# Desk planter with an animated face

**Who it is for**
- People who keep one small plant on a desk and forget to water it. The planter shows what the plant needs as animated faces on a small screen.
- Our customer is a home-electronics brand. It sells through retail chains and reopens the price every year.

**Volume and cost**
- 50,000 a year.
- Factory cost 20 euros, tooling apart.

**What it must do**
- Hold a root plug 45 mm across and 30 mm deep; plant and soil up to 200 g.
- Hold 100 ml of water and show what is left to within 10 ml. The owner can measure refills in 10 ml steps.
- Keep surplus water away from the soil and the electronics.
- Sense soil dampness, light, air humidity and air temperature, the last within 1 °C of the room.
- React to stroking on both sides and to a touch below the face.
- Show a picture at least 45 mm across the diagonal, seen from a chair: eye 400 mm above the desk, 700 mm away.
- Let the plant be lifted out without tools.

**Limits**
- Footprint 130 mm deep by 115 mm wide, height 115 mm without the plant.
- 300 g dry.
- USB Type-C charging at 5 V, inlet rated 10 W. Plug bodies up to 12.35 x 6.5 mm must fit, pushed home with 40 N.
- 8 hours away from the cable.
- Soil is firmed down with 50 N.
- With a plant in and no water, it must not rock under a 1.5 N press on the touch point.
- Indoors, 5 to 35 °C.

**Who makes it**
- A moulder of small household goods that also assembles electronics.
- Its toolroom builds moulds with one side slide at most. Final assembly is by hand, with screwdrivers and gluing jigs.

**Design reasoning**

## What the brief sets

Nothing here needs a motor: the screen does the talking, and a wick can lift the water. The hard part is 100 ml of water, a lithium cell and a screen inside one small body. Three loads matter: 50 N on the soil, 40 N on the charging plug and 1.5 N on the face.

## A deep cup inside an egg

The body is an egg-shaped shell in two halves, parted at 44 mm above the desk. A separate round tank stands inside, and the plant's pot hangs in the tank.

Using the shell itself as the tank saves a moulding. But the water stands up to 58.8 mm high and the charging port sits at 12.4 mm, so every port hole would need a seal.

A flat tray under the pot also loses. At the footprint limit, an oval of 125 x 110 mm inside its walls, it covers about 10,800 mm², or 11 ml per millimetre of level. A desk 1° out of level shifts the reading 50 mm from the middle by 0.87 mm, or 9.4 ml, nearly all of the 10 ml allowed. The round cup holds 2.9 ml per millimetre and is read 30 mm from its axis, so the error is 1.5 ml.

The height adds up from the desk:
- 1 mm gap, 2.5 mm sole, 3 mm foam, 10 mm cell and 1 mm air reach 17.5 mm.
- The tank's 2 mm floor and 39.3 mm of water reach 58.8 mm.
- 0.7 mm air, 1.8 mm pot floor and 36 mm of soil reach the pot's rim at 97.3 mm.

Two lifting tabs bring the height to 100.4 mm.

## Water that goes too far

The top of a web in the tank marks 100 ml: a mean bore of 60.4 mm by 35.5 mm, less the standpipe. The pot is lifted out for filling, so the mark is in view. Put back, the pot and the stones in its well raise the level by an estimated 9 ml, or 3 mm. The standpipe's lip lies 3.8 mm above the mark and 2.5 mm below the soil. Anything above it runs down the pipe and out through the sole.

A silicone ring of 1.5 mm cord seals the tank's mouth to a collar under the top opening. Its gap is 1.2 mm, a squeeze of one fifth. Spilt water therefore runs into the tank. At the seam, a lip on the lower shell rises 5.5 mm at the sides and rear, where the touch strips cross it, and 2.3 mm under the face. A slot in the sole drains the case below the cell.

## Reading the soil through two walls

A probe in the soil corrodes, and its wires would have to part whenever the pot is lifted or turned. Two copper foils on the dry side of the tank face each other across the pot instead, from 62 to 80 mm high, above the overflow. A third foil, driven at the sensing foil's voltage, screens off the water below. The estimated change from dry to soaked soil is only 0.4 pF, still to be tested.

A flat electrode on the tank reads the water level. Two strips of conductive cloth feel stroking, and a foil behind the window is the touch key. All of them use the radio module's touch inputs, so the cost aim is served by buying no separate sensor for any.

## A face that fits an egg

From the chair the eye looks down at about 25°: (400 − 74) / 700. The face leans back 22°.

The screen is a 2 inch panel with 40.8 x 30.6 mm lit, 51 mm across the diagonal; the carrier's rounded mask leaves about 47 mm of that in view. A 2.4 inch panel costs more and has 1.44 times the area to light. The panel's 61 mA (0.2 W at 3.3 V) becomes 87 mA, and an 8 hour run drops to 7.2 hours.

The flat panel sits 10.6 mm behind the crown of the curved window. A 7 mm acrylic lens with a 50 mm radius fills most of that depth and magnifies 1.06 times. A black carrier holds lens, panel and main board as one unit. Its two lugs bear on slanted seats, so their screws draw it into the opening.

## Room air, not case air

On the main board, the temperature chip would read the backlight and the charger. It goes on a small board at the rear, under a clear dome that also admits light to the light sensor. The chip sits on a narrow tongue over four vents, and a partition with the dome's back wall shuts it off from the case.

## Port, button and cell

The port pocket is 31.4 x 9.2 mm, which leaves 1.3 mm above and below the largest plug. One silicone flap closes it and carries the power button's pin.

The plug's push reaches two screw bosses; the nearer takes 40 × 12.1 / 20 = 24 N. At each boss a rib 1.2 mm thick runs 14.7 mm from the port's wall to the cell's wall. Bending at the floor is 24 × 8.9 / (1.2 × 14.7² / 6), about 5 MPa, low for ABS.

The cell is a 2 Ah lithium polymer pouch, suited to 5 to 35 °C. At a mean of 0.25 A it lasts 2 / 0.25 = 8 hours.

## Standing steady

Six feet stand round the edge of the sole. A press on the touch key acts 53 mm up and tips the planter about the rear foot, 23 mm behind the pot's axis. A light plant is the worst case. With 240 g of planter, the cup out and no wires counted, and 100 g of plant and soil, all taken on the pot's axis, it rocks at 3.34 × 23 / 53 = 1.4 N. But window, lens, screen and carrier, about 28 g, sit some 42 mm ahead of that axis and add 0.27 × 42 / 53 = 0.2 N.

## Mouldings for one slide

At 50,000 a year all the hard plastic is injection moulded. Shells and tank are ABS, which also takes the adhesive of foils and strips. Pot and cup are PP, window and dome PC. The lower shell spends its one slide on the port and the upper shell its slide on the face. Most ribs are 1.2 mm thick at the tip, about half the 2.5 mm wall, to limit sinks in the outer skin.

The flap is pressed silicone. Cloth and foam are cut with rule dies, foils and contacts stamped, and the touch key's spring is coiled. The boards are etched and their parts placed by machine. Cell, screen, card and its socket, switch, wick, ring, feet and screws are bought. All 16 screws are the same 2 x 6 mm thread-forming type.

## Closing it by hand

The tank ties the halves together: four screws through its ears into the upper shell, four from below into its legs. Screws straight from the sole to the same upper bosses would need posts some 75 mm long.

1. Screw the main board to the carrier and plug in its harnesses, all but the cell's, on the bench.
2. Fit dome, window and carrier into the upper shell, then the tank.
3. Fit port board, flap and cell into the lower shell.
4. Lay the top beside it and plug in the port and dome boards. Clip on the strip contacts, and plug in the cell last.
5. Lay the wires in forked ribs beside the tank, close the shells, and add screws, feet and strips.

The harnesses have hairpins, so the top can lie beside the base while still connected. For service, four feet are peeled off to reach the closing screws.

## Check against the brief

- **Size:** met, within 114 x 100 mm and 100.4 mm high.
- **Mass:** met by estimate. The pieces come to 244 g, and 270 g is reckoned with wires, against a limit of 300 g.
- **Root plug and 200 g plant:** met; the pot is 51 mm across at its floor and 36 mm deep.
- **100 ml:** met. Surplus leaves through the sole, so a gross overfill wets the desk. That stays open: the buyer must be asked whether it may, or a saucer added.
- **Level within 10 ml:** not met near empty, and to be tested above that. The electrode starts near 10 ml, so the last of the water is not seen. With 1.5 ml of tilt, a zero shown there can be over 10 ml out, so the electrode and its flat must reach lower.
- **Refill steps:** met by a cup marked at 10, 20 and 30 ml.
- **Water kept from soil and electronics:** to be tested; there is no ingress rating.
- **Soil dampness:** to be tested. The foils see only the lower half of the soil, and a water film on the wall can disturb them.
- **Light, humidity and air within 1 °C:** to be tested. The sensor chamber has no upper vent, so air changes slowly; if the reading strays, one must be cut.
- **Stroking and touch:** to be tested.
- **Picture and view:** met, about 47 mm in view against 45 mm, leaning within 3° of the line of sight.
- **Plant out without tools:** met.
- **Charging:** met; it draws 4 W of the inlet's 10 W, and the largest plug fits the pocket. The open flap's soft stopper may rub the plug's side; try it with that plug, and narrow the stopper if it does.
- **40 N plug push:** to be tested. The ribs at the bosses see only about 5 MPa, but the socket's solder joints are unproven.
- **8 hours:** to be tested; the sum gives 8 with no margin. An aged cell gives less, so the mean current must come down or the cell grow.
- **50 N on the soil:** 0.35 MPa on the pot's ledge; bending of the pot's floor is to be tested.
- **Rocking:** not shown. The estimate is about 1.6 N with 100 g of plant and soil, but dry soil can weigh less, and below about 60 g it rocks under 1.5 N. The rear foot must move back, or the base gain weight.
- **5 to 35 °C:** to be tested.
- **20 euros:** not costed; the parts and labour must be priced before moulds are ordered. The 2 inch panel, the foil sensors, the single screw size and at most one slide per mould serve it.

One tight spot remains: the card socket on the main board clears the foil on the tank by only 0.4 mm. The tolerances between them are still to be added up; if they exceed that, the socket must move.

design.py (build123d, millimetres) builds the pieces and their assembly, and ends with product, the parts list, where each made piece names the folder of its shop programs. Its other words: bodies: what moves as one, the first standing still; joins: how the copies of a body hold; joints: a tree, each at 0 in the pose drawn; loose: taken away before the rest moves; flexible: thin and springy; stops: copies that meet at the end of a range; springs: their two ends; cables: drawn only; order: each copy with the way it comes from, and how far; show: about six seconds of the product at work; comes_out: pulls right out; limbs: a latch, tab or flap that bends as part of its piece; carries: the load of its use; yearly: how many are made in a year; spec: the ratings, loads, sizes and flows of such a product; turn: leaves its place by turning; drives: what moves each axis. Part 1 of 2:

FILE: design.py
"""Smart planter with an expression display. The face looks along +y; dome and port are at the rear."""
import functools
import math

from build123d import *


# Skin. Each half is a Bezier blend of its rows: z, half width, front y, rear y, fullness of the corners, more fullness in front.
SEAM, TOP, SOLE, WALL = 44, 96, 1, 2.5
UPPER = ((SEAM, 50, 51.5, -55, 0.08, 0.07), (58, 49.6, 51.2, -54.7, 0.08, 0.07), (78, 50.8, 50, -52, 0.09, 0.07), (TOP, 41, 37.5, -46, 0.04, 0), (TOP, 31, 26, -36, 0, 0))
LOWER = (UPPER[0], (31, 49.7, 51.2, -54.7, 0.08, 0.07), (19, 46, 51, -54.5, 0.04, 0.07), (SOLE, 40.5, 35, -42.5, 0.12, 0), (SOLE, 26, 25, -26, 0.04, 0))
FACE = ((SEAM, 50.5, 51.3, -55, 0.08, 0.07), (58, 49, 51, -54.7, 0.07, 0.07), (78, 50, 54.6, -52, 0.06, 0.07), (TOP, 42, 36.5, -46, 0.03, 0), UPPER[-1])
DOME = ((SEAM, 10.3, -44.5, -61.5, 0.13, 0), (51, 10.1, -44.7, -61.3, 0.13, 0), (54.2, 8.2, -46.8, -59.2, 0.1, 0), (54.2, 2, -51.8, -54.2, 0, 0))
BULGE = (DOME[0], (37.5, 10.1, -44.7, -61.3, 0.13, 0), (34, 8, -47, -59, 0.1, 0), (34, 2, -51.8, -54.2, 0, 0))

# Seam: the lower shell's lip stands in a rebate of the upper; both are higher behind the strips, so that water would have to climb
LIP_OUT, LIP_IN, LIP_LEAN, LIP_IN_LEAN, LIP_PLAY = 1.22, 2.42, 0.12, 0.07, 0.2
LIP_FRONT, LIP_REAR, LIP_STEP_Y = 46.3, 49.5, 15

# Touch strips: from the front end a straight lead, a curve on the lip and a straight tail
STRIP_Z, STRIP_H, STRIP_T, STRIP_R = 45.2, 5, 1, 1
STRIP_FRONT, STRIP_REAR = 12.2, -70.4
STRIP_START, STRIP_HEADING = (49.55, 9.6), -89.6
STRIP_LEAD, STRIP_CURVE_R, STRIP_CURVE, STRIP_TAIL = 17.3, 44.6, 69.5, 3.7
CONTACT_AT, CONTACT_W, CONTACT_T, CONTACT_R, CONTACT_GAP, CONTACT_LEG, CONTACT_SEAT = -13, 4, 0.15, 0.3, 1.05, 5.3, LIP_REAR - 0.3  # the clip crosses the lip above the strip's notch

# Top opening and the collar under it
POT_Y, OPENING_R, LEDGE_Z = -5, 31.5, 95
COLLAR_R, COLLAR_OUT, COLLAR_Z, COLLAR_LEAD, SEAT_R, SEAT_Z = 29.9, 31, 88.5, 0.4, 34, 92.8
BREATHER_W, BREATHER_H = 3, 0.5  # two notches under the pot's rim let drips into the tank, clear of the soil electrodes

# Screws, 2 x 6 thread-forming, and their bosses
SCREW_D, SCREW_L, HEAD_D, HEAD_H = 2, 6, 3.8, 1.66
PILOT_D, CLEAR_D, BOSS_D, PILOT_DEPTH, CLAMP = 1.6, 2.3, 4.2, 5.4, 1.8
EAR_CORES, LUG_CORE = (9.3, 9.3, 7.8, 7.8), 12  # bosses behind the glossy skin are cored to 0.75 of the wall

# Tank: 100 ml stand below the soil. A ring in its mouth is squeezed by a fifth on the collar, so it puts no load on the ears
SEAL_BORE, SEAL_CORD, SEAL_GAP, SEAL_Z = 62, 1.5, 1.2, 90.6
TANK_Z, TANK_FLOOR, TANK_WALL, TANK_RIM, TANK_R, TANK_MOUTH_R, TANK_CORNER = 17.5, 2, 2.4, SEAT_Z - 0.2, 33.4, COLLAR_OUT + 0.15, 5
TANK_DRAFT, BORE_DRAFT = 0.6, 1
EAR_Z, EAR_R, EAR_W, EAR_ANGLES = 82.5, 37.5, 5.6, (45, 135, 230, 310)
# The top of a web marks 100 ml. A standpipe leaves room for the pot's well above that, and leads any more out through the sole
FILL_Z, OVERFLOW_Z, OVERFLOW_X, OVERFLOW_BORE, OVERFLOW_D, SPOUT_D, SPOUT_Z = 55, 58.8, 22.5, 4, 6.8, 6.4, 3
PAD_X, PAD_W = 33.6, 11
ELECTRODE_W, ELECTRODE_T, WATER_Z, WATER_H, LEAD_PAD_IN, LEAD_PAD_PITCH = 10, 0.8, 41.5, 37, 2.5, 3
# Soil moisture: two foils face each other across the pot, above the overflow; from dry to soaked soil they gain 0.4 pF.
# A guard round the sensing foil is driven at that foil's voltage, and keeps the tank's water and dew out of the reading
FOIL_T, FOIL_GLUE, SOIL_Z, SOIL_H, SOIL_ARC, SENSE_ANGLE, RETURN_ANGLE = 0.1, 0.07, 71, 18, 110, 270, 90
GUARD_H, GUARD_BAR, GUARD_ARC, GUARD_SIDE = 26, 6.5, 150, 15
GUARD_Z = SOIL_Z + (SOIL_H - GUARD_H) / 2

# Underside: six feet stand round the edge of the sole; four of them hide the wells of the screws that go into the tank's legs
TOWERS = [(x, y) for x in (-21.5, 21.5) for y in (-16, 12)]
FEET = [*TOWERS, (0, -24.5), (0, 24)]
FOOT_D, FOOT_H, WELL_D, TOWER_D, TOWER_Z = 8, 2, 4.4, 7.6, 7.8
SPOUT_PLAY, WEEP = 0.4, (3, 10)  # a slot opposite the overflow drains the case, below the cell
CELL_W, CELL_L, CELL_T, CELL_Y, CELL_PAD, PAD_CORNER = 34, 52, 10, 4.8, (26, 36, 3), 2
RIB_T, CRADLE_Z, CRADLE_X, CRADLE_W, CRADLE_PLAY = 1.2, 15.5, 10, 9, 0.3
CRADLE_REAR, CRADLE_FRONT = (CELL_Y + side * (CELL_L / 2 + CRADLE_PLAY + RIB_T / 2) for side in (-1, 1))
GUIDE_ANGLES, GUIDE_R, GUIDE_Z, GUIDE_SLOT = (30, 150, 215, 325), 38.5, 29, 2.4

# Inner pot and cup
POT_TOP, POT_H, POT_BORE_R, POT_LOW_R, POT_DEPTH, POT_WALL, POT_NECK_R, POT_RIM_R, POT_TURN = 97.3, 71, 28, 25.7, 36, 1.8, 29.6, 31.1, 38
POT_CORNER, POT_CORNER_IN = 6, 3.4  # with the wall's taper, this leads the pot into the collar
TAB_TOP, TAB_R, TAB_ROOT_W, TAB_TIP_W = 100.4, 32.9, 17, 12.5
POT_WELL_R, WICK_D, WICK_HOLE, WICK_L, DRAIN_D, DRAIN_R = 9.5, 6, 5.2, 50, 2, 5.3
LEG_Z, LEGS, LEG_R, LEG_W, LEG_T = 20.5, 6, 14, 5.2, 1  # fins run on below the well to the wick's end: the lifted pot stands on them
STUB_D, SPRUE_TAPER = 3.4, 1.5
CUP_R, CUP_H, CUP_TAPER, CUP_WALL, CUP_FOOT, CUP_LIP, CUP_X, CUP_TURN = 16.5, 38.3, 5, 0.9, 1.4, 0.4, 2.2, 18

# Face: sizes across, up the face and out of it, from the crown of the window
FACE_TILT = 22
FACE_PLANE = Plane((0, 48, 74.3), x_dir=(-1, 0, 0), z_dir=(0, math.cos(math.radians(FACE_TILT)), math.sin(math.radians(FACE_TILT))))
WINDOW_W, WINDOW_H, WINDOW_T, WINDOW_EDGE, FULLNESS, LEDGE_W, GLUE = 71, 49, 1.4, -8, 3.3, 1.4, 0.05
LENS_W, LENS_H, LENS_T, LENS_R, LENS_BACK, LENS_BRIM, LENS_LAND, LENS_FLAT = 56, 35, 7, 50, -9.4, 1.2, 1.2, 17.2  # it fills the depth between screen and window, and magnifies 1.06 times
KEY_Y, KEY_D, KEY_L, KEY_WIRE, DOT_D, DOT_DEPTH = -20.8, 3, 8.05, 0.3, 3, 0.2  # the spring behind the touch key's dot
KEY_FOIL, KEY_FOIL_AT, KEY_FOIL_LEAN = (18, 5), (0, -20.4, -6.21), 21.2  # the key's electrode lies flat on the window's back
CARRIER_T, CARRIER_IN, CARRIER_BACK, CARRIER_TRIM_Y, MASK = 1.25, 1.75, -13, 19.1, (42, 31.6, 7)
DISPLAY_W, DISPLAY_H, DISPLAY_T, DISPLAY_X, DISPLAY_FRONT, ACTIVE = 47.8, 34.6, 2.2, 1.5, -10.6, (40.8, 30.6)  # a 2 inch module; its frame, wider at the flat cable
DISPLAY_PAD = (36, 16, 3.5)  # soft foam, squeezed by a third
LUG_X, LUG_Y, LUG_Z, LUG_IN, LUG_OUT, LUG_NOSE, LUG_KNEE, LUG_END, LUG_H = 36.4, 30.3, 64.8, 32.55, 39.3, -10.9, -16, -22.3, 3.6

# Boards
BOARD_T, BOARD_HOLE = 1.2, 2.4
MAIN_FRONT, MAIN_X, MAIN_LOW, MAIN_HIGH = -15.1, 32.2, -26, 10
MAIN_HOLES = [(x, y) for x in (-29.6, 29.6) for y in (-12, 6)]
MAIN_OUTLINE = [(-MAIN_X, MAIN_HIGH), (-MAIN_X, 2), (-27, 2), (-27, -8), (-MAIN_X, -8), (-MAIN_X, -20), (-27, MAIN_LOW), (27, MAIN_LOW), (MAIN_X, -20), (MAIN_X, MAIN_HIGH)]
MAIN_SOCKETS = {"port": (21.3, -15.3), "cell": (21, -22.7), "right": (28.3, -3), "dome": (-21, -22.3), "left": (-21, -16.2), "display": (-21.2, -3)}
PORT_SOCKET, DOME_SOCKET, ELECTRODE_SOCKET_IN, SENSOR_Y = (14.3, -28.6), (0, -46.2), 3.7, -55.3
CARD_AT, CARD_SOCKET_L, CARD_END, CARD_Z, CARD_L, CARD_W, CARD_T = (2, 1.2), 11.4, 5.3, 0.4, 15, 11, 0.8
SOCKET_H, CELL_SOCKET_MOUTH, WIRE_D, HARNESS_Z = 2.9, 2.45, 0.8, 26.5
PORT_BOARD_Z, PORT_HOLES = 9.55, [(-16.5, -27.7), (3.5, -27.7)]
PORT_OUTLINE = [(-19.5, -24), (-19.5, -35), (-17.5, -37.2), (16.5, -37.2), (18.5, -35), (18.5, -24)]
DOME_BOARD_Z, DOME_BOARD_T, SHELF_X, SHELF_Y, PEG_D, PEG_Y = 42.9, 1, 11.5, -45.5, 1.4, -47.3
DOME_OUTLINE = [(-14, -42.5), (-14, -50.2), (-7.2, -50.2), (-7.2, -55.8), (-4.6, -58.4), (4.6, -58.4), (7.2, -55.8), (7.2, -50.2), (14, -50.2), (14, -42.5)]

# Dome and bulge. The dome is bonded all round its arch in the upper shell, and laps over the bulge's lip as the seam does.
# Its back wall and a partition under the board shut the sensors off from the warm air of the case.
DOME_T, DOME_BACK, DOME_GLUE, BULGE_T, BULGE_LIP, TONGUE_SLOT = 1.1, -51.5, 0.1, 2.35, 2, 15
VENTS, VENT_W, VENT_L, VENT_Y, VENT_PITCH = 4, 1.4, 2.9, -56.2, 2.6

# Port: a pocket with a USB Type-C socket and the power switch behind its back wall
PORT_W, PORT_H, PORT_Z, PORT_BACK, PORT_WALL, PORT_ROOF = 31.4, 9.2, 12.4, -38.6, 1.2, 1.8
USB_X, USB_MOUTH, USB_HOLE = -8.6, -38.4, (9.4, 3.7)  # USB Type-C receptacle, shell 8.94 x 3.26
BUTTON_X, BUTTON_D, BUTTON_GAP, BUTTON_TIP, BUTTON_TRAVEL, RING_D, SWITCH_Y = 7.6, 2.8, 0.3, -36.75, 0.25, 5.4, -34.7
BUTTON_ARM, BUTTON_WEB, BUTTON_TURN = 4.4, 1.25, 6.5  # the flap is thinner here and gives under a finger
STEMS, STEM_Z, STEM_D, BARB_D = (1.6, 13.8), PORT_Z + 1, 2.4, 3.6
FLAP = ((21, -42.4, -0.77, 0.03), (15, -44.3, -0.77, 0.03), (9, -45.7, -0.77, 0.03), (3, -46.3, -0.76, 0.03))
FLAP_T, FLAP_PLAY, FLAP_HINGE, FLAP_OPEN = 1.8, 0.2, (-0.2, -45.5), 140
# A stopper covers the socket. Its two beads grip the pocket's roof and floor, along which it swings, and let go at about 3 N
STOPPER_X, STOPPER_W, STOPPER_H, BEAD_R, BEAD_L, BEAD_Y, BEAD_GRIP = -8.2, 11.4, 8.6, 0.6, 8, -39.5, 0.2
PULL_X, PULL_Y, PULL_W, PULL_H, PULL_TURN = -10.9, -48.8, 8.4, 4, -4


def slope(degrees):
    return math.tan(math.radians(degrees))


def skin_point(rows, t, angle, inset=0.0):
    """A point of a skin, inset under it: t runs from the seam (0) to the flat end (1), angle round it from +x."""
    def at(t, angle):
        blend = rows
        while len(blend) > 1:
            blend = [[a + (b - a) * t for a, b in zip(p, q)] for p, q in zip(blend, blend[1:])]
        z, half, front, rear, full, blunt = blend[0]
        c, s = math.cos(math.radians(angle)), math.sin(math.radians(angle))
        swell = 1 + (full + blunt * s) * (2 * c * s) ** 2
        return Vector(half * c * swell, (front + rear) / 2 + (front - rear) / 2 * s * swell, z)
    outward = (at(t, angle + 0.1) - at(t, angle - 0.1)).cross(at(t + 0.001, angle) - at(t - 0.001, angle)).normalized()
    rise = math.copysign(1, rows[-1][0] - rows[0][0])
    point = at(t, angle) - outward * (rise * inset)
    return Vector(point.X, point.Y, {0: rows[0][0], 1: rows[-1][0] - rise * inset}.get(t, point.Z))


def closed_spline(points):
    return Wire([Edge.make_spline(points, periodic=True, parameters=list(range(len(points) + 1)))])


def ring(rows, t, inset=0.0):
    return closed_spline([skin_point(rows, t, 22.5 + k * 11.25, inset) for k in range(32)])


@functools.cache
def egg(rows, inset=0.0):
    """The solid inside a skin."""
    return Solid.make_loft([ring(rows, k / 12, inset) for k in range(13)])


def band(rows, *levels):
    """A solid on the seam's outline between two (z, inset) levels."""
    return Solid.make_loft([ring(rows, 0, inset).translate((0, 0, z - SEAM)) for z, inset in levels], ruled=True)


def on_seam(angle, inset=0.0, z=SEAM):
    """An upright plane on the seam that looks outward; its y is up."""
    along = (skin_point(UPPER, 0, angle + 0.1) - skin_point(UPPER, 0, angle - 0.1)).normalized()
    return Plane(skin_point(UPPER, 0, angle, inset) + Vector(0, 0, z - SEAM), x_dir=along, z_dir=along.cross(Vector(0, 0, 1)))


def squircle(width, height, grow, at, z0, z1, draft):
    """A prism on the face's full oval, grown all round at the level at; with a positive draft it widens along z."""
    def outline(z):
        more = grow + (z - at) * slope(draft)
        turns = [(math.cos(a), math.sin(a)) for a in (math.radians(20 + 10 * k) for k in range(36))]
        reach = [(abs(c) ** FULLNESS + abs(s) ** FULLNESS) ** (-1 / FULLNESS) for c, s in turns]
        oval = closed_spline([((width / 2 + more) * c * r, (height / 2 + more) * s * r, z) for (c, s), r in zip(turns, reach)]).edge()
        return Wire([oval.trim(k / 8, (k + 1) / 8) for k in range(8)])
    return Solid.make_loft([outline(z0), outline(z1)], ruled=True)


def window_prism(grow, z0=-14, z1=4, draft=1.0):
    return squircle(WINDOW_W, WINDOW_H, grow, WINDOW_EDGE, z0, z1, draft)


def face_skin(inset):
    """The solid behind the window's surface, in the face's own frame."""
    return egg(FACE, inset).moved(FACE_PLANE.location.inverse())


def peg(d, tip, root, draft=0.5):
    """A boss or hole along z: d across at its tip, wider toward its root."""
    way = math.copysign(1, root - tip)
    return Solid.make_cone(d / 2, d / 2 + abs(root - tip) * slope(draft), abs(root - tip), Plane((0, 0, tip), z_dir=(0, 0, way)))


def pilot(depth):
    """A screw's hole that runs up from z = 0."""
    return peg(PILOT_D + 0.04 - 2 * depth * slope(0.5), depth, -1.5)


def rib(length, width, tip, root, draft=0.5):
    """A block along z: length x width at its tip, larger toward its root."""
    more = 2 * abs(root - tip) * slope(draft)
    return Solid.make_loft([Wire.make_rect(length + m, width + m, Plane.XY.offset(z)) for z, m in ((tip, 0), (root, more))], ruled=True)


@functools.cache
def strip_notches(grow=0.1):
    """What the two touch strips take out of the seam."""
    with BuildPart() as notch:
        for angle, length in ((STRIP_REAR, 50), (STRIP_FRONT, -45)):
            with BuildSketch(on_seam(angle, z=STRIP_Z)):
                with Locations((length / 2, 0)):
                    RectangleRounded(abs(length) + 2 * grow, STRIP_H + 2 * grow, STRIP_R + grow)
            extrude(amount=22, both=True)
        mirror(about=Plane.YZ)
    return notch.part


def seam_step(more=0.0):
    """What lies above the lip, which is lower under the face."""
    with BuildPart() as step:
        with BuildSketch(Plane.YZ):
            Polygon((-70, LIP_REAR + more), (LIP_STEP_Y + more, LIP_REAR + more), (LIP_STEP_Y + 2 + more, LIP_FRONT + more), (70, LIP_FRONT + more), (70, 60), (-70, 60), align=None)
        extrude(amount=70, both=True)
    return step.part


def port_pocket(grow=0.0, back=PORT_BACK):
    with BuildPart() as pocket:
        with BuildSketch(Plane.XZ.offset(-back)):
            with Locations((0, PORT_Z)):
                RectangleRounded(PORT_W + 2 * grow, PORT_H + 2 * grow, 1.3 + grow)
        extrude(amount=50, taper=-0.7)
    return pocket.part


def ear_places():
    return [(EAR_R * math.cos(math.radians(a)), EAR_R * math.sin(math.radians(a))) for a in EAR_ANGLES]


def lug_seat(y=LUG_Y, z=LUG_Z, draft=1):
    """The slanted plane on which the carrier's lugs bear, so that their screws draw it into the face opening."""
    return Plane((0, y, z), x_dir=(1, 0, 0), z_dir=(0, -slope(FACE_TILT + draft), 1))


def in_face(plane):
    """A plane of the product, in the face's own frame."""
    return Plane(FACE_PLANE.location.inverse() * plane.location)


def make_upper_shell():
    with BuildPart() as lug_boss:
        with Locations((LUG_X, LUG_Y)):
            add(peg(BOSS_D, LUG_Z - 2, TOP))
        with Locations((LUG_X + 6, LUG_Y)):
            add(rib(10, RIB_T, LUG_Z - 2, TOP))  # ties the boss to the wall
        split(bisect_by=lug_seat(), keep=Keep.TOP)
        mirror(about=Plane.YZ)
    with BuildPart() as room:
        add(egg(UPPER, WALL))
        with Locations((0, POT_Y)):
            add(peg(2 * SEAT_R, SEAT_Z, TOP, 10), mode=Mode.SUBTRACT)  # shuts the groove of the tank's seal
            with Locations(*ear_places()):
                add(peg(BOSS_D, EAR_Z, TOP), mode=Mode.SUBTRACT)
        add(lug_boss.part, mode=Mode.SUBTRACT)
        with Locations((-SHELF_X, -53), (SHELF_X, -53)):
            add(rib(RIB_T, 8.6, DOME_BOARD_Z + DOME_BOARD_T + 0.3, 80), mode=Mode.SUBTRACT)  # keeps the dome board on its pegs
    with BuildPart() as rebate:
        add(band(UPPER, (SEAM - 1, LIP_OUT - LIP_PLAY - 0.01), (LIP_REAR + 1, LIP_OUT - LIP_PLAY + LIP_LEAN)))
        add(band(UPPER, (SEAM - 1, WALL + 0.3), (LIP_REAR + 1, WALL + 0.2)), mode=Mode.SUBTRACT)
        add(seam_step(0.2), mode=Mode.SUBTRACT)
    with BuildPart() as face_opening:
        add(window_prism(0.15))
        add(face_skin(WINDOW_T + GLUE), mode=Mode.SUBTRACT)
        add(window_prism(-LEDGE_W, -13.8, 3))
    with BuildPart() as collar:  # its tip leads into the seal
        add(peg(2 * COLLAR_OUT - 0.1, COLLAR_Z, SEAT_Z + 1, 1))
        chamfer(collar.edges().sort_by(Axis.Z)[0], 0.3, 1, reference=collar.faces().sort_by(Axis.Z)[0])
    with BuildPart() as shell:
        add(egg(UPPER))
        add(room.part, mode=Mode.SUBTRACT)
        with Locations((0, POT_Y)):
            add(collar.part)
            add(peg(2 * COLLAR_R, LEDGE_Z + 0.1, COLLAR_Z - 1, 1), mode=Mode.SUBTRACT)
            add(peg(2 * COLLAR_R - 0.2, LEDGE_Z - COLLAR_LEAD - 0.1, LEDGE_Z + 0.1, 45), mode=Mode.SUBTRACT)
            add(peg(2 * OPENING_R, LEDGE_Z, TOP + 1, 2), mode=Mode.SUBTRACT)
            add(rib(2 * OPENING_R - 0.2, BREATHER_W, LEDGE_Z - BREATHER_H, LEDGE_Z + 0.1, 1), mode=Mode.SUBTRACT)
        add(rebate.part, mode=Mode.SUBTRACT)
        add(strip_notches() - band(UPPER, (SEAM - 3, 2), (LIP_REAR, 2)), mode=Mode.SUBTRACT)
        add(egg(DOME, -DOME_GLUE), mode=Mode.SUBTRACT)
        add(face_opening.part.moved(FACE_PLANE.location), mode=Mode.SUBTRACT)
        for (x, y), depth in zip(ear_places(), EAR_CORES):
            with Locations((x, y + POT_Y, EAR_Z)):
                add(pilot(depth), mode=Mode.SUBTRACT)
        with Locations((-LUG_X, LUG_Y, LUG_Z), (LUG_X, LUG_Y, LUG_Z)):
            add(pilot(LUG_CORE), mode=Mode.SUBTRACT)
    return shell.part


def make_lower_shell():
    with BuildPart() as guide:  # a forked rib that holds a harness beside the tank
        with Locations((GUIDE_R + 9, 0)):
            add(rib(24, RIB_T, GUIDE_Z, SOLE))
        with Locations((GUIDE_R, 0)):
            add(rib(GUIDE_SLOT, 4, GUIDE_Z - 5, GUIDE_Z + 1, 1), mode=Mode.SUBTRACT)
    with BuildPart() as room:
        add(egg(LOWER, WALL))
        with Locations(*TOWERS):
            add(peg(TOWER_D, TOWER_Z, SOLE, 1), mode=Mode.SUBTRACT)
        with Locations((OVERFLOW_X, POT_Y)):
            add(peg(SPOUT_D + 2 * (SPOUT_PLAY + RIB_T), TOWER_Z, SOLE, 1), mode=Mode.SUBTRACT)  # keeps the overflow's water out of the case
        with Locations(*PORT_HOLES):
            add(peg(BOSS_D, PORT_BOARD_Z, SOLE), mode=Mode.SUBTRACT)
        with Locations(*[(x, CRADLE_REAR - 9) for x, _ in PORT_HOLES]):
            add(rib(RIB_T, 18, PORT_BOARD_Z - 0.3, SOLE), mode=Mode.SUBTRACT)  # takes the push of the charging plug, and backs the cell's wall
        with Locations((0, CRADLE_REAR)):
            add(rib(CELL_W + 2, RIB_T, CRADLE_Z, SOLE), mode=Mode.SUBTRACT)  # a wall between the cell and the port board's edge
        with Locations((-CRADLE_X, CRADLE_FRONT), (CRADLE_X, CRADLE_FRONT)):
            add(rib(CRADLE_W, RIB_T, CRADLE_Z, SOLE), mode=Mode.SUBTRACT)
        with Locations((0, DOME_BACK - DOME_T / 2)):
            add(rib(TONGUE_SLOT + 3, RIB_T, DOME_BOARD_Z, PORT_Z), mode=Mode.SUBTRACT)  # the bulge's partition
        with Locations((0, PORT_BACK + PORT_WALL - 10)):
            add(rib(PORT_W + 2 * PORT_ROOF, 20, PORT_Z + PORT_H / 2 + PORT_ROOF, SOLE, 0.6), mode=Mode.SUBTRACT)
        with Locations((-SHELF_X, SHELF_Y - 5), (SHELF_X, SHELF_Y - 5)):
            add(rib(PEG_D + 0.1, 10, DOME_BOARD_Z, PORT_Z), mode=Mode.SUBTRACT)
        with Locations(*[Location((0, POT_Y, 0), a) for a in GUIDE_ANGLES]):
            add(guide.part, mode=Mode.SUBTRACT)
    with BuildPart() as lip:
        add(band(UPPER, (SEAM, LIP_OUT), (LIP_REAR + 1, LIP_OUT + LIP_LEAN)))
        add(band(UPPER, (SEAM, LIP_IN), (LIP_REAR + 1, LIP_IN - LIP_IN_LEAN)), mode=Mode.SUBTRACT)
        add(seam_step(), mode=Mode.SUBTRACT)
        with Locations((0, DOME_BACK)):
            add(rib(2 * DOME[0][1] + 0.4, 10, SEAM - 1, LIP_REAR + 1, 1), mode=Mode.SUBTRACT)
        with Locations(*[(side * 48, on_seam(CONTACT_AT, LIP_IN).origin.Y) for side in (-1, 1)]):
            add(rib(8, CONTACT_W + 0.8, CONTACT_SEAT, LIP_REAR + 1, 2), mode=Mode.SUBTRACT)
    with BuildPart() as dome_lip:
        add(band(DOME, (SEAM, DOME_T + 0.12), (SEAM + BULGE_LIP, DOME_T + 0.22)))
        add(band(DOME, (SEAM, BULGE_T - 0.08), (SEAM + BULGE_LIP, BULGE_T - 0.12)), mode=Mode.SUBTRACT)
        split(bisect_by=dome_back(DOME_T + 0.3), keep=Keep.TOP)
    with BuildPart() as chamber:
        add(egg(BULGE, BULGE_T))
        split(bisect_by=Plane((0, DOME_BACK - DOME_T, SEAM), z_dir=(0, -1, slope(1))), keep=Keep.TOP)
        with Locations((0, DOME_BACK - 1)):
            add(rib(TONGUE_SLOT, 4, DOME_BOARD_Z, SEAM + 1, 1))
    with BuildPart() as shell:
        add(egg(LOWER))
        add(egg(BULGE))
        add(room.part, mode=Mode.SUBTRACT)
        add(chamber.part, mode=Mode.SUBTRACT)
        add(strip_notches() - band(UPPER, (SEAM - 3, LIP_OUT - 0.08), (LIP_REAR, LIP_OUT - 0.03)), mode=Mode.SUBTRACT)
        add(lip.part)
        add(dome_lip.part)
        with Locations((-SHELF_X, PEG_Y), (SHELF_X, PEG_Y)):
            add(peg(PEG_D - 0.1, DOME_BOARD_Z + 2, DOME_BOARD_Z, 1))
        add(port_pocket(), mode=Mode.SUBTRACT)
        with BuildSketch(Plane.XZ.offset(-PORT_BACK)):
            with Locations((USB_X, PORT_Z)):
                RectangleRounded(*USB_HOLE, 0.5)
            with Locations((BUTTON_X, PORT_Z)):
                Circle(BUTTON_D / 2 + 0.5)
            with Locations(*[(x, STEM_Z) for x in STEMS]):
                Circle(STEM_D / 2)
        extrude(amount=-2, mode=Mode.SUBTRACT)
        with Locations(*FEET):
            add(peg(FOOT_D + 0.4, FOOT_H, 0, 3), mode=Mode.SUBTRACT)
        with Locations((OVERFLOW_X, POT_Y)):
            add(peg(SPOUT_D + 2 * SPOUT_PLAY, 0, TOWER_Z + 1, 1), mode=Mode.SUBTRACT)
        with Locations((-OVERFLOW_X, POT_Y)):
            add(rib(*WEEP, 0, TOWER_Z, 3), mode=Mode.SUBTRACT)
        with Locations(*TOWERS):
            add(peg(WELL_D, TOWER_Z - CLAMP, 0, 1), mode=Mode.SUBTRACT)
            add(peg(CLEAR_D, TOWER_Z + 1, 0), mode=Mode.SUBTRACT)
        with Locations(*PORT_HOLES):
            add(peg(PILOT_D - 0.05, PORT_BOARD_Z - PILOT_DEPTH, PORT_BOARD_Z + 1), mode=Mode.SUBTRACT)
        with Locations((0, VENT_Y)), GridLocations(VENT_PITCH, 0, VENTS, 1):
            add(rib(VENT_W, VENT_L, 39, 33, 1), mode=Mode.SUBTRACT)  # air for the humidity sensor
    return shell.part


def tank_radius(z):
    return TANK_R - (EAR_Z - z) * slope(TANK_DRAFT)


def pad_x(z):
    return PAD_X - (EAR_Z - z) * slope(TANK_DRAFT)


def make_tank():
    floor, groove = TANK_Z + TANK_FLOOR, COLLAR_OUT + SEAL_GAP
    with BuildPart() as tank:
        with BuildSketch(Plane.XZ) as section:
            Polygon((0, TANK_Z), (tank_radius(TANK_Z), TANK_Z), (TANK_R, EAR_Z), (TANK_R - 0.1, TANK_RIM), (groove, TANK_RIM), (groove, SEAL_Z),
                    (TANK_MOUTH_R, SEAL_Z), (TANK_MOUTH_R - 0.05, COLLAR_Z - 1), (TANK_R - TANK_WALL, EAR_Z), (TANK_R - TANK_WALL - (EAR_Z - floor) * slope(BORE_DRAFT), floor), (0, floor), align=None)
            for z, radius in ((TANK_Z, TANK_CORNER), (floor, TANK_CORNER - TANK_FLOOR)):
                fillet([v for v in section.vertices() if v.X > 1 and abs(v.Y - z) < 0.01], radius)
        revolve(axis=Axis.Z)
        with BuildSketch(Plane.XY.offset(EAR_Z)):
            for angle, place in zip(EAR_ANGLES, ear_places()):
                with Locations(Location((*place, 0), angle)):
                    Circle(EAR_W / 2)
                    Trapezoid(EAR_W + 3, EAR_R - TANK_R + 1.2, 75, rotation=-90, align=(Align.CENTER, Align.MAX))
                    Circle(CLEAR_D / 2, mode=Mode.SUBTRACT)
        extrude(amount=-CLAMP)
        low = TANK_Z + TANK_CORNER + 0.5
        for z, width in ((EAR_Z, PAD_W + 1.5), (low, PAD_W)):  # a flat for the water electrode
            with BuildSketch(Plane.XY.offset(z)):
                with Locations((0.8 - pad_x(z), 0)):
                    Rectangle(1.6, width)
        loft(ruled=True)
        with Locations(*[(x, y - POT_Y) for x, y in TOWERS]):
            add(peg(BOSS_D, TOWER_Z, TANK_Z + 1))
            add(peg(PILOT_D - 0.1, TANK_Z - 0.5, TOWER_Z - 1), mode=Mode.SUBTRACT)
        web = TANK_R - TANK_WALL - OVERFLOW_X
        with Locations((OVERFLOW_X + web / 2, 0)):
            add(rib(web, RIB_T, FILL_Z, floor - 0.2))
        with Locations((OVERFLOW_X, 0)):
            add(peg(OVERFLOW_D, OVERFLOW_Z, floor - 0.2))
            add(peg(SPOUT_D, SPOUT_Z, TANK_Z + 0.2))
            for end in (OVERFLOW_Z + 1, SPOUT_Z - 1):
                add(peg(OVERFLOW_BORE, TANK_Z + TANK_FLOOR / 2, end), mode=Mode.SUBTRACT)
    return tank.part


def tab_back():
    """The outer face of a lifting tab: root, middle and tip, as (radius, z)."""
    return (POT_RIM_R - 0.15, POT_TOP - 1), (POT_RIM_R + 0.45, POT_TOP + 0.7), (TAB_R, TAB_TOP - 1.2)


def make_pot():
    floor, bottom = POT_TOP - POT_DEPTH, POT_TOP - POT_H
    well_low = POT_WELL_R - 1.5
    with BuildPart() as tabs:
        with BuildSketch(Plane.XZ):
            with BuildLine():
                back = ThreePointArc(*tab_back())
                tip = ThreePointArc(back @ 1, (TAB_R - 0.1, TAB_TOP - 0.3), (TAB_R - 1, TAB_TOP))
                front = ThreePointArc(tip @ 1, (POT_RIM_R - 1, POT_TOP + 1.8), (POT_BORE_R + 1, POT_TOP - 0.3))
                Polyline(front @ 1, (POT_BORE_R + 1, POT_TOP - 1.3), (POT_RIM_R - 0.3, POT_TOP - 1.3), back @ 0)
            make_face()
        revolve(axis=Axis.Z)
        with BuildSketch(Plane.YZ) as outline:
            Polygon((-TAB_ROOT_W / 2 - 1.5, POT_TOP - 1.8), (TAB_ROOT_W / 2 + 1.5, POT_TOP - 1.8), (TAB_TIP_W / 2, TAB_TOP + 0.1), (-TAB_TIP_W / 2, TAB_TOP + 0.1), align=None)
            fillet(outline.vertices().group_by(Axis.Y)[-1], 4)
        extrude(amount=40, both=True, mode=Mode.INTERSECT)
    with BuildPart() as legs:
        with PolarLocations(LEG_R - LEG_W / 2, LEGS, 180 / LEGS):
            add(rib(LEG_W, LEG_T, LEG_Z, floor - POT_WALL / 2))
        with Locations((0, 0, bottom + POT_WALL / 2)):
            Cone(well_low + POT_WALL / 2, POT_WELL_R + POT_WALL / 2, floor - bottom, align=(Align.CENTER, Align.CENTER, Align.MIN), mode=Mode.SUBTRACT)
    with BuildPart() as pot:
        with BuildSketch(Plane.XZ) as section:
            corners = [((WICK_HOLE / 2, bottom), 0), ((well_low + POT_WALL, bottom), 2.3), ((POT_WELL_R + POT_WALL, floor - POT_WALL), 1), ((POT_LOW_R + POT_WALL, floor - POT_WALL), POT_CORNER),
                       ((POT_NECK_R, LEDGE_Z), 0), ((POT_RIM_R - 0.05, LEDGE_Z), 0), ((POT_RIM_R, POT_TOP), 1), ((POT_BORE_R, POT_TOP), 0.9),
                       ((POT_LOW_R, floor), POT_CORNER_IN), ((POT_WELL_R, floor), 2.8), ((well_low, bottom + POT_WALL), 0.5), ((WICK_HOLE / 2, bottom + POT_WALL), 0)]
            Polygon(*[point for point, _ in corners], align=None)
            for point, radius in corners:
                if radius:
                    fillet(section.vertices().sort_by_distance(point)[0], radius)
        revolve(axis=Axis.Z)
        add(tabs.part)
        add(legs.part)
        with Locations((DRAIN_R, 0)):
            add(peg(STUB_D, LEG_Z, bottom + 0.3, SPRUE_TAPER))  # the sprue is clipped level with the legs
        with Locations((0, 0, bottom)), PolarLocations(DRAIN_R, 5, 60, 300):
            Cylinder(DRAIN_D / 2, 3 * POT_WALL, mode=Mode.SUBTRACT)  # water rises here into the stone bed
    return pot.part


def cup_level(ml):
    """The height at which the cup holds so much."""
    floor = CUP_FOOT + CUP_WALL
    r = CUP_R - CUP_WALL + floor * slope(CUP_TAPER)
    return floor + ((r ** 3 + 3000 * ml * slope(CUP_TAPER) / math.pi) ** (1 / 3) - r) / slope(CUP_TAPER)


def make_cup():
    def outer(z):
        return CUP_R + z * slope(CUP_TAPER)
    floor = CUP_FOOT + CUP_WALL
    with BuildPart() as cup:
        with BuildSketch(Plane.XZ):
            # The pip under the gate is as high as the foot, so that the sprue is cut off flush
            Polygon((0, 0.05), (0.6, 0.05), (0.8, CUP_FOOT - 0.4), (2.4, CUP_FOOT), (CUP_R - 1.3, CUP_FOOT), (CUP_R - 1, 0), (CUP_R - 0.2, 0), (outer(0.3), 0.3), (outer(CUP_H - 1), CUP_H - 1),
                    (outer(CUP_H) + CUP_LIP, CUP_H - 1), (outer(CUP_H) + CUP_LIP, CUP_H), (outer(CUP_H) - CUP_WALL, CUP_H), (outer(floor) - CUP_WALL, floor), (0, floor), align=None)
        revolve(axis=Axis.Z)
        with PolarLocations(CUP_R - CUP_WALL, 4):
            add(rib(1.2, 0.8, floor + 6, floor - 0.3, 1))  # stacking ribs
        with BuildPart(mode=Mode.SUBTRACT):  # ticks at each 10 ml
            with BuildSketch(Plane.XZ):
                for z in map(cup_level, (10, 20, 30)):
                    Polygon((outer(z) - 0.15, z), (outer(z) + 0.6, z - 0.9), (outer(z) + 0.6, z + 0.9), align=None)
            revolve(axis=Axis.Z, revolution_arc=25)
    return cup.part


def make_window():
    with BuildPart() as dot:  # a finger finds the touch key by it
        with Locations((0, KEY_Y)):
            add(peg(DOT_D, WINDOW_EDGE, 0, 3))
        add(face_skin(DOT_DEPTH), mode=Mode.SUBTRACT)
    with BuildPart() as window:
        add(window_prism(0))
        add(face_skin(0), mode=Mode.INTERSECT)
        add(face_skin(WINDOW_T), mode=Mode.SUBTRACT)
        add(dot.part, mode=Mode.SUBTRACT)
    return window.part


def make_lens():
    with BuildPart() as lens:
        with Locations((0, 0, LENS_T - LENS_R)):
            Sphere(LENS_R, rotation=(90, 0, 0))
        Cylinder(LENS_W, 2 * LENS_BRIM)
        add(squircle(LENS_W, LENS_H, 0, 0, 0, LENS_T + 1, -1), mode=Mode.INTERSECT)
        add(squircle(LENS_W, LENS_H, -LENS_LAND, 0, -1, 0.2, -10), mode=Mode.SUBTRACT)  # the polished back stands clear of the glued land
        split(bisect_by=Plane((0, LENS_FLAT, 0), z_dir=(0, 1, slope(0.5))), keep=Keep.BOTTOM)  # room for the gate's scar
    return lens.part


def carrier_trim(lift=0.0):
    """The carrier's back, as (y, z): its top is cut away for the tank."""
    return [(-40, CARRIER_BACK + lift), (CARRIER_TRIM_Y, CARRIER_BACK + lift), (40, CARRIER_BACK + lift + (40 - CARRIER_TRIM_Y) * slope(FACE_TILT))]


def key_slot(grow=0.0):
    with BuildPart() as slot:
        with BuildSketch(Plane.XY.offset(CARRIER_BACK - 1)):
            with Locations((0, KEY_Y - 3)):
                SlotCenterToCenter(6, KEY_D + 0.3 + 2 * grow, rotation=90)
        extrude(amount=14, taper=-3)
    return slot.part


def make_carrier():
    with BuildPart() as lug:
        with BuildSketch(Plane.XZ):
            Polygon((LUG_IN, LUG_NOSE), (LUG_IN + 1, LUG_NOSE), (LUG_OUT, LUG_KNEE), (LUG_OUT - 0.1, LUG_END), (LUG_IN + 0.15, LUG_END), align=None)
        extrude(amount=10, both=True)
        add(egg(UPPER, WALL).moved(FACE_PLANE.location.inverse()), mode=Mode.INTERSECT)  # its shoulder stops on the shell's wall before the carrier meets the window
        split(bisect_by=in_face(lug_seat()), keep=Keep.BOTTOM)
        split(bisect_by=in_face(lug_seat(z=LUG_Z - LUG_H, draft=-1)), keep=Keep.TOP)
        split(bisect_by=in_face(Plane.XY.offset(LUG_Z - CLAMP)), keep=Keep.TOP)
        with BuildSketch(in_face(Plane.XY.offset(LUG_Z))):
            with Locations((-LUG_X, LUG_Y - 4)):
                SlotCenterToCenter(8, CLEAR_D, rotation=90)
        extrude(amount=5, both=True, mode=Mode.SUBTRACT)
        mirror(about=Plane.YZ)
    with BuildPart() as bosses:
        with Locations(*MAIN_HOLES):
            add(peg(BOSS_D, MAIN_FRONT, 0))
        add(face_skin(WINDOW_T + 0.9), mode=Mode.INTERSECT)
    with BuildPart() as hollow:
        add(squircle(WINDOW_W, WINDOW_H, -CARRIER_IN - CARRIER_T, CARRIER_BACK, CARRIER_BACK - 1, 2, -1))
        add(face_skin(WINDOW_T + 0.25 + CARRIER_T), mode=Mode.INTERSECT)
        add(squircle(LENS_W, LENS_H, 0.15 + CARRIER_T, LENS_BACK, DISPLAY_FRONT, 3, 1), mode=Mode.SUBTRACT)
        with Locations(*[(side * (LUG_IN - 1.5), -3.9) for side in (-1, 1)]):
            add(rib(6, 1.1, DISPLAY_FRONT - 1.2, 3), mode=Mode.SUBTRACT)  # ties each lug to the lens pocket
    with BuildPart() as carrier:
        add(squircle(WINDOW_W, WINDOW_H, -CARRIER_IN, CARRIER_BACK, CARRIER_BACK - 1, 2, -1))
        add(face_skin(WINDOW_T + 0.25), mode=Mode.INTERSECT)
        with BuildSketch(Plane.YZ):
            Polygon(*carrier_trim(), (40, -30), (-40, -30), align=None)
        extrude(amount=40, both=True, mode=Mode.SUBTRACT)
        add(hollow.part, mode=Mode.SUBTRACT)
        add(bosses.part)
        add(lug.part)
        with Locations((DISPLAY_X, 0)):
            add(rib(DISPLAY_W + 0.4, DISPLAY_H + 0.4, DISPLAY_FRONT, CARRIER_BACK, 1), mode=Mode.SUBTRACT)
        for side in (-1, 1):  # ribs that place the display; its flat cable leaves between two of them
            with Locations((0, side * (DISPLAY_H / 2 + 0.2 + 0.55))):
                add(rib(12, 1.05, DISPLAY_FRONT - DISPLAY_T, DISPLAY_FRONT + 0.2))
            with Locations(*[(DISPLAY_X + side * (DISPLAY_W / 2 + 0.2 + 0.55), y) for y in (-9, 7)]):
                add(rib(1.05, 4, DISPLAY_FRONT - DISPLAY_T, DISPLAY_FRONT + 0.2))
        add(squircle(LENS_W, LENS_H, 0.15, LENS_BACK, LENS_BACK, 3, 1), mode=Mode.SUBTRACT)
        with BuildSketch(Plane.XY.offset(LENS_BACK)):
            RectangleRounded(*MASK)
        extrude(amount=DISPLAY_FRONT - LENS_BACK, mode=Mode.SUBTRACT)
        add(key_slot(), mode=Mode.SUBTRACT)
        with Locations(*MAIN_HOLES):
            add(peg(PILOT_D - 0.05, MAIN_FRONT + PILOT_DEPTH - 0.1, MAIN_FRONT - 1), mode=Mode.SUBTRACT)
    return carrier.part


def dome_back(inset=0.0):
    return Plane((0, DOME_BACK - inset, SEAM), x_dir=(1, 0, 0), z_dir=(0, -1, -slope(3)))


def dome_body(inset=0.0):
    with BuildPart() as body:
        add(egg(DOME, inset))
        split(bisect_by=dome_back(inset), keep=Keep.TOP)
    return body.part


def make_dome():
    hollow = dome_body(DOME_T)
    with BuildPart() as dome:
        add(dome_body())
        add(hollow, mode=Mode.SUBTRACT)
    return dome.part


def flap_sheet(front, back):
    """What lies between two depths behind the flap's outer face."""
    with BuildPart() as sheet:
        for x, mid, lean, bow in (*FLAP, *[(-x, *row) for x, *row in reversed(FLAP)]):
            with BuildSketch(Plane.YZ.offset(x)):
                with BuildLine():
                    arcs = [Spline(*[(mid + depth + lean * dz + bow * dz * dz, PORT_Z + dz) for dz in (-10, -5, 0, 5, 10)]) for depth in (front, back)]
                    Line(arcs[0] @ 0, arcs[1] @ 0)
                    Line(arcs[0] @ 1, arcs[1] @ 1)
                make_face()
        loft()
    return sheet.part


def make_flap():
    with BuildPart() as stopper:
        with BuildSketch(Plane.XZ.offset(-PORT_BACK)):
            with Locations((STOPPER_X, PORT_Z)):
                RectangleRounded(STOPPER_W, STOPPER_H, 1)
        extrude(amount=14)
        with Locations(*[(STOPPER_X, BEAD_Y, PORT_Z + side * (PORT_H / 2 + BEAD_GRIP - BEAD_R)) for side in (-1, 1)]):
            Cylinder(BEAD_R, BEAD_L, rotation=(0, 90, 0))
    with BuildPart() as back:
        with BuildSketch(Plane.XZ.offset(-PORT_BACK)):
            with Locations(*[(stem, PORT_Z + 0.4) for stem in STEMS]):
                RectangleRounded(2.8, PORT_H - 2, 0.6)  # two blocks bear on the pocket's wall; the button springs between them
        extrude(amount=14)
        add(stopper.part)
        with Locations(Plane((BUTTON_X, BUTTON_TIP - BUTTON_GAP, PORT_Z), z_dir=(0, -1, 0))):
            add(peg(BUTTON_D, 0, 14, 5))
        add(flap_sheet(-20, FLAP_T / 2), mode=Mode.SUBTRACT)
        for stem in STEMS:
            with BuildSketch(Plane.XY.offset(STEM_Z)):
                neck = PORT_BACK + PORT_WALL + 0.1
                Polygon(*[(stem + r, y) for r, y in ((0, PORT_BACK - 1), (STEM_D / 2, PORT_BACK - 1), (STEM_D / 2, neck), (BARB_D / 2, neck), (BARB_D / 2, neck + 0.4), (0.8, neck + 2.2), (0, neck + 2.2))], align=None)
            revolve(axis=Axis((stem, 0, STEM_Z), (0, 1, 0)))
    with BuildPart() as thinned:
        with Locations((BUTTON_X, PORT_BACK, PORT_Z)):
            Box(2 * BUTTON_ARM, 30, 2 * PORT_H)
        add(flap_sheet(-20, BUTTON_WEB), mode=Mode.SUBTRACT)
    with BuildPart() as pull:
        with Locations(Location((PULL_X, PULL_Y, PORT_Z), PULL_TURN)):
            Box(PULL_W, 7, PULL_H, align=(Align.CENTER, Align.MIN, Align.CENTER))
        fillet(pull.edges(), 0.7)
        add(flap_sheet(FLAP_T / 2, 20), mode=Mode.SUBTRACT)
    with BuildPart() as ring_mark:
        with BuildSketch(Plane.XZ.offset(-PORT_BACK)):
            with Locations((BUTTON_X, PORT_Z - 0.4)):
                Ellipse(RING_D / 2, RING_D / 2 - 0.3)
                Ellipse(RING_D / 2 - 0.6, RING_D / 2 - 0.8, mode=Mode.SUBTRACT)
        extrude(amount=14)
        add(flap_sheet(0.35, 20), mode=Mode.SUBTRACT)
    with BuildPart() as flap:
        with BuildSketch(Plane.XZ.offset(30)):
            with Locations((0, PORT_Z)):
                RectangleRounded(PORT_W - 2 * FLAP_PLAY, PORT_H - 2 * FLAP_PLAY, 1.2)
        extrude(amount=30)
        add(flap_sheet(0, FLAP_T), mode=Mode.INTERSECT)
        add(thinned.part, mode=Mode.SUBTRACT)
        add(back.part)
        add(pull.part)
        add(ring_mark.part, mode=Mode.SUBTRACT)
    return flap.part


def make_strip():
    """Nickel-plated cloth on conductive foam tape, which joins it to the contact behind. Its outer face starts in z = 0 and curls up round the lip."""
    # It is cut flat, and takes this curve as it is stuck on
    with BuildPart() as strip:
        with BuildSketch(Plane.XZ):
            with BuildLine():
                ends = []
                for depth in (0, STRIP_T):
                    lead = Line((0, depth), (STRIP_LEAD, depth))
                    curve = JernArc(lead @ 1, lead % 1, STRIP_CURVE_R + STRIP_T - depth, STRIP_CURVE)
                    ends.append(Line(curve @ 1, curve @ 1 + (curve % 1) * STRIP_TAIL) @ 1)
                Line((0, 0), (0, STRIP_T))
                Line(*ends)
            make_face()
        extrude(amount=STRIP_H / 2, both=True)
        fillet([e for e in strip.edges() if abs(e.length - STRIP_T) < 0.01 and min(e.center().X, (e.center() - Vector(ends[0].X, 0, ends[0].Y)).length - 3) < 0.01], STRIP_R)
    return strip.part


def make_contact():
    """A clip astride the lip: the strip lies on its outer leg, and a lead is soldered to the inner."""
    with BuildPart() as contact:
        with BuildSketch(Plane.XZ) as section:
            Rectangle(CONTACT_GAP + 2 * CONTACT_T, CONTACT_LEG + CONTACT_T, align=(Align.CENTER, Align.MIN))
            fillet(section.vertices().group_by(Axis.Y)[0], CONTACT_R + CONTACT_T)
            with Locations((0, CONTACT_T)):
                RectangleRounded(CONTACT_GAP, 2 * CONTACT_LEG, CONTACT_R, align=(Align.CENTER, Align.MIN), mode=Mode.SUBTRACT)
        extrude(amount=CONTACT_W / 2, both=True)
    return contact.part


def board(outline, thickness, holes=(), hole_d=BOARD_HOLE):
    with BuildPart() as bare:
        with BuildSketch() as shape:
            Polygon(*outline, align=None)
            fillet(shape.vertices(), 1)
            for place in holes:
                with Locations(place):
                    Circle(hole_d / 2, mode=Mode.SUBTRACT)
        extrude(amount=thickness, dir=(0, 0, 1))
    return bare.part


def make_main_board():
    return board(MAIN_OUTLINE, BOARD_T, MAIN_HOLES)


def make_port_board():
    return board(PORT_OUTLINE, BOARD_T, PORT_HOLES)


def make_dome_board():
    return board(DOME_OUTLINE, DOME_BOARD_T, [(-SHELF_X, PEG_Y), (SHELF_X, PEG_Y)], PEG_D + 0.2)


def electrode_outline():
    return [(x * ELECTRODE_W / 2, y * WATER_H / 2) for x, y in ((-1, -1), (1, -1), (1, 1), (-1, 1))]


def make_water_electrode():
    return board(electrode_outline(), ELECTRODE_T)


def foil_radius(z):
    return tank_radius(z) + FOIL_GLUE


def foil(z, arc, top, bottom):
    """Adhesive copper foil round the tank at height z. Its outer face starts in z = 0 and curls up; its y points down the tank."""
    with BuildPart() as sheet:
        with BuildSketch(Plane.YZ):
            Polygon((top, 0), (bottom, 0), (bottom, FOIL_T), (top, FOIL_T), align=None)
        revolve(axis=foil_axis(z), revolution_arc=arc)
    return sheet.part


def foil_axis(z):
    return Axis((0, 0, foil_radius(z) + FOIL_T), (0, -1, 0))


def make_soil_electrode():
    return foil(SOIL_Z, SOIL_ARC, -SOIL_H / 2, SOIL_H / 2)


def make_soil_guard():
    window = foil(GUARD_Z, GUARD_ARC - 2 * GUARD_SIDE, -GUARD_H, GUARD_H / 2 - GUARD_BAR).rotate(foil_axis(GUARD_Z), GUARD_SIDE)
    with BuildPart() as guard:
        add(foil(GUARD_Z, GUARD_ARC, -GUARD_H / 2, GUARD_H / 2))
        add(window, mode=Mode.SUBTRACT)
    return guard.part


def make_key_foil():
    return slab(*KEY_FOIL, FOIL_T)


def slab(width, length, thickness):
    with BuildPart() as piece:
        with BuildSketch():
            RectangleRounded(width, length, PAD_CORNER)
        extrude(amount=thickness)
    return piece.part


def make_cell_pad():
    return slab(*CELL_PAD)


def make_display_pad():
    return slab(*DISPLAY_PAD)


def make_cell():  # 103450 pouch, 2 longer for its protection circuit
    with BuildPart() as cell:
        Box(CELL_W, CELL_L, CELL_T, align=(Align.CENTER, Align.CENTER, Align.MIN))
        fillet(cell.edges(), 1.5)
    return cell.part


def make_display():
    with BuildPart() as display:
        with Locations((DISPLAY_X, 0)):
            Box(DISPLAY_W, DISPLAY_H, DISPLAY_T, align=(Align.CENTER, Align.CENTER, Align.MAX))
        Box(*ACTIVE, 0.2, mode=Mode.SUBTRACT)
    return display.part


def make_key_spring():
    with BuildPart() as spring:
        with BuildSketch():
            Circle(KEY_D / 2)
            Circle(KEY_D / 2 - KEY_WIRE, mode=Mode.SUBTRACT)
        extrude(amount=KEY_L)
    return spring.part


def make_switch():  # side-acting tactile switch
    with BuildPart() as switch:
        Box(4.5, 2.5, 3.3, align=(Align.CENTER, Align.CENTER, Align.MIN))
        with Locations((0, -1.25, 1.65)):
            Box(2.1, 1 + 2 * BUTTON_TRAVEL, 1.3, mode=Mode.SUBTRACT)
    return switch.part


def make_plunger():
    with BuildPart() as plunger:
        Box(2, SWITCH_Y - 0.75 - BUTTON_TIP, 1.2, align=(Align.CENTER, Align.MIN, Align.CENTER))
    return plunger.part


def make_card_socket():
    with BuildPart() as socket:
        Box(CARD_SOCKET_L, 12, 1.4, align=(Align.CENTER, Align.CENTER, Align.MIN))
        with Locations((CARD_END, 0, CARD_Z)):
            Box(CARD_L, CARD_W + 0.1, CARD_T, align=(Align.MAX, Align.CENTER, Align.MIN), mode=Mode.SUBTRACT)
    return socket.part


def make_card():  # microSD, 15 x 11
    with BuildPart() as card:
        with BuildSketch():
            Polygon((0, -CARD_W / 2), (0, 4.2), (-5.1, 4.2), (-6.4, CARD_W / 2), (-CARD_L, CARD_W / 2), (-CARD_L, -CARD_W / 2), align=None)
        extrude(amount=CARD_T)
    return card.part


def make_wick():
    with BuildPart() as wick:
        Cylinder(WICK_D / 2, WICK_L, align=(Align.CENTER, Align.CENTER, Align.MIN))
    return wick.part

def make_seal():
    with BuildPart() as seal:
        Torus((SEAL_BORE + SEAL_CORD) / 2, SEAL_CORD / 2)
    return seal.part


def make_foot():
    with BuildPart() as foot:
        Cylinder(FOOT_D / 2, FOOT_H, align=(Align.CENTER, Align.CENTER, Align.MAX))
        fillet(foot.edges().sort_by(Axis.Z)[0], 0.65)
    return foot.part


def make_screw():
    with BuildPart() as screw:
        with BuildSketch(Plane.XZ):
            Polygon((0, -SCREW_L), (0.2, -SCREW_L), (SCREW_D / 2, 1.6 - SCREW_L), (SCREW_D / 2, 0), (HEAD_D / 2, 0), (HEAD_D / 2, 0.96), (1.3, HEAD_H), (0, HEAD_H), align=None)
        revolve(axis=Axis.Z)
        with BuildSketch(Plane.XY.offset(HEAD_H)):
            Rectangle(2, 0.5)
            Rectangle(0.5, 2)
        extrude(amount=-0.9, mode=Mode.SUBTRACT)
    return screw.part


# Places
FACE_AT = FACE_PLANE.location
MAIN_AT = FACE_AT * Location((0, 0, MAIN_FRONT), (0, 180, 0))
POT_AT = Location((0, POT_Y, 0), POT_TURN)
WATER_AT = Plane((-pad_x(WATER_Z), POT_Y, WATER_Z), x_dir=(0, -1, 0), z_dir=(-1, 0, -slope(TANK_DRAFT))).location
UPWARD = Rot(180, 0, 0)


def strip_place(side):
    c, s = math.cos(math.radians(STRIP_HEADING)), math.sin(math.radians(STRIP_HEADING))
    return Plane((side * STRIP_START[0], STRIP_START[1], STRIP_Z), x_dir=(side * c, s, 0), z_dir=(side * s, -c, 0)).location


def contact_place(side):
    on = on_seam(CONTACT_AT if side > 0 else 180 - CONTACT_AT, (LIP_OUT + LIP_IN + LIP_LEAN - LIP_IN_LEAN) / 2, CONTACT_SEAT + CONTACT_T + CONTACT_R - 0.1)
    return Plane(on.origin, x_dir=on.z_dir, z_dir=(0, 0, -1)).location


def foil_place(angle, z, arc):
    """A foil's middle lies at that angle round the tank, and leans with its draft."""
    start = Plane((foil_radius(z) + FOIL_T, 0, 0), x_dir=(0, 1, 0), z_dir=(-1, 0, 0)).location
    return Location((0, POT_Y, z), angle) * Rot(0, TANK_DRAFT, 0) * Rot(0, 0, -arc / 2) * start


if __name__ == "__main__":
    screw, strip, contact, foot, soil_electrode = make_screw(), make_strip(), make_contact(), make_foot(), make_soil_electrode()
    assembly = Compound(children=[
        Location() * make_lower_shell(),  # Lower shell-1
        Location() * make_upper_shell(),  # Upper shell-1
        Pos(0, POT_Y) * make_tank(),  # Tank-1
        Pos(0, POT_Y, SEAL_Z + SEAL_CORD / 2) * make_seal(),  # Tank seal-1
        POT_AT * make_pot(),  # Inner pot-1
        Pos(0, POT_Y, LEG_Z) * make_wick(),  # Wick-1
        Location((CUP_X, POT_Y, POT_TOP - POT_DEPTH + CUP_H), CUP_TURN) * UPWARD * make_cup(),  # Measuring cup-1
        FACE_AT * make_window(),  # Face window-1
        FACE_AT * make_carrier(),  # Display carrier-1
        FACE_AT * Pos(0, 0, LENS_BACK) * make_lens(),  # Lens-1
        FACE_AT * Pos(0, 0, DISPLAY_FRONT) * make_display(),  # Display-1
        FACE_AT * Pos(0, 0, (MAIN_FRONT + DISPLAY_FRONT - DISPLAY_T - DISPLAY_PAD[2]) / 2) * make_display_pad(),  # Display pad-1
        FACE_AT * Pos(0, KEY_Y, MAIN_FRONT) * make_key_spring(),  # Touch key spring-1
        FACE_AT * Location(KEY_FOIL_AT, (180 + KEY_FOIL_LEAN, 0, 0)) * make_key_foil(),  # Touch key foil-1
        MAIN_AT * make_main_board(),  # Main board-1
        MAIN_AT * Pos(*CARD_AT, BOARD_T) * make_card_socket(),  # Card socket-1
        MAIN_AT * Pos(CARD_AT[0] + CARD_END, CARD_AT[1], BOARD_T + CARD_Z) * make_card(),  # Memory card-1
        Pos(0, 0, PORT_BOARD_Z) * make_port_board(),  # Port board-1
        Pos(BUTTON_X, SWITCH_Y, PORT_BOARD_Z + BOARD_T) * make_switch(),  # Power switch-1
        Pos(BUTTON_X, BUTTON_TIP, PORT_Z) * make_plunger(),  # Switch plunger-1
        Pos(0, 0, DOME_BOARD_Z) * make_dome_board(),  # Dome board-1
        Location() * make_dome(),  # Dome-1
        Location() * make_flap(),  # Port flap-1
        Pos(0, CELL_Y, SOLE + WALL) * make_cell_pad(),  # Cell pad-1
        Pos(0, CELL_Y, SOLE + WALL + CELL_PAD[2]) * make_cell(),  # Cell-1
        WATER_AT * make_water_electrode(),  # Water electrode-1
        *[foil_place(angle, SOIL_Z, SOIL_ARC) * soil_electrode for angle in (SENSE_ANGLE, RETURN_ANGLE)],  # Soil electrode
        foil_place(SENSE_ANGLE, GUARD_Z, GUARD_ARC) * make_soil_guard(),  # Soil guard-1
        *[strip_place(side) * strip for side in (-1, 1)],  # Touch strip
        *[contact_place(side) * contact for side in (-1, 1)],  # Strip contact
        *[Pos(x, y, FOOT_H) * foot for x, y in FEET],  # Foot
        *[MAIN_AT * Pos(x, y, BOARD_T) * screw for x, y in MAIN_HOLES],  # Screw
        *[Pos(x, LUG_Y, LUG_Z - CLAMP) * UPWARD * screw for x in (-LUG_X, LUG_X)],  # Screw
        *[Pos(x, y + POT_Y, EAR_Z - CLAMP) * UPWARD * screw for x, y in ear_places()],  # Screw
        *[Pos(x, y, PORT_BOARD_Z + BOARD_T) * screw for x, y in PORT_HOLES],  # Screw
        *[Pos(x, y, TOWER_Z - CLAMP) * UPWARD * screw for x, y in TOWERS],  # Screw
    ])


def stop(place, point, way, row=(0, 0, 0)):
    """A point of a harness in the frame of a place: its direction there, and the step from one wire to the next."""
    at = (place * Pos(point)).position
    return at, *[(place * Pos(Vector(point) + Vector(v))).position - at for v in (way, row)]


def free(point, way):
    return stop(Location(), point, way, (0, 0, WIRE_D))


def plug(name, row, pin=0):
    """A harness's last stretch, into its socket on the main board; pin moves it along the row."""
    return stop(MAIN_AT, Vector(*MAIN_SOCKETS[name], BOARD_T + SOCKET_H) + Vector(row) * pin, (0, 0, -1), row)


def fork(angle, way):
    return stop(Location((0, POT_Y, 0), angle), (GUIDE_R, 0, HARNESS_Z), (0, way, 0), (0, 0, WIRE_D))


def run(side, *rows):
    """Stops of a harness, as point, direction and step from wire to wire; side -1 mirrors them to the left."""
    return [stop(Location(), *[(side * x, y, z) for x, y, z in row]) for row in rows]


def slack(side, z):
    """A harness's hairpin across the bay under the face, at height z."""
    upright = (0, 0, WIRE_D)
    return run(side, ((21, 25.5, z), (-1, 0.7, 0), upright), ((-5, 31, z), (-1, 0, 0), upright), ((-9, 35, z), (0, 1, 0), upright), ((-5, 39, z), (1, 0, 0), upright),
               ((20, 36, z + 2), (1, -0.35, 0.3), (-0.2, 0, 0.77)))
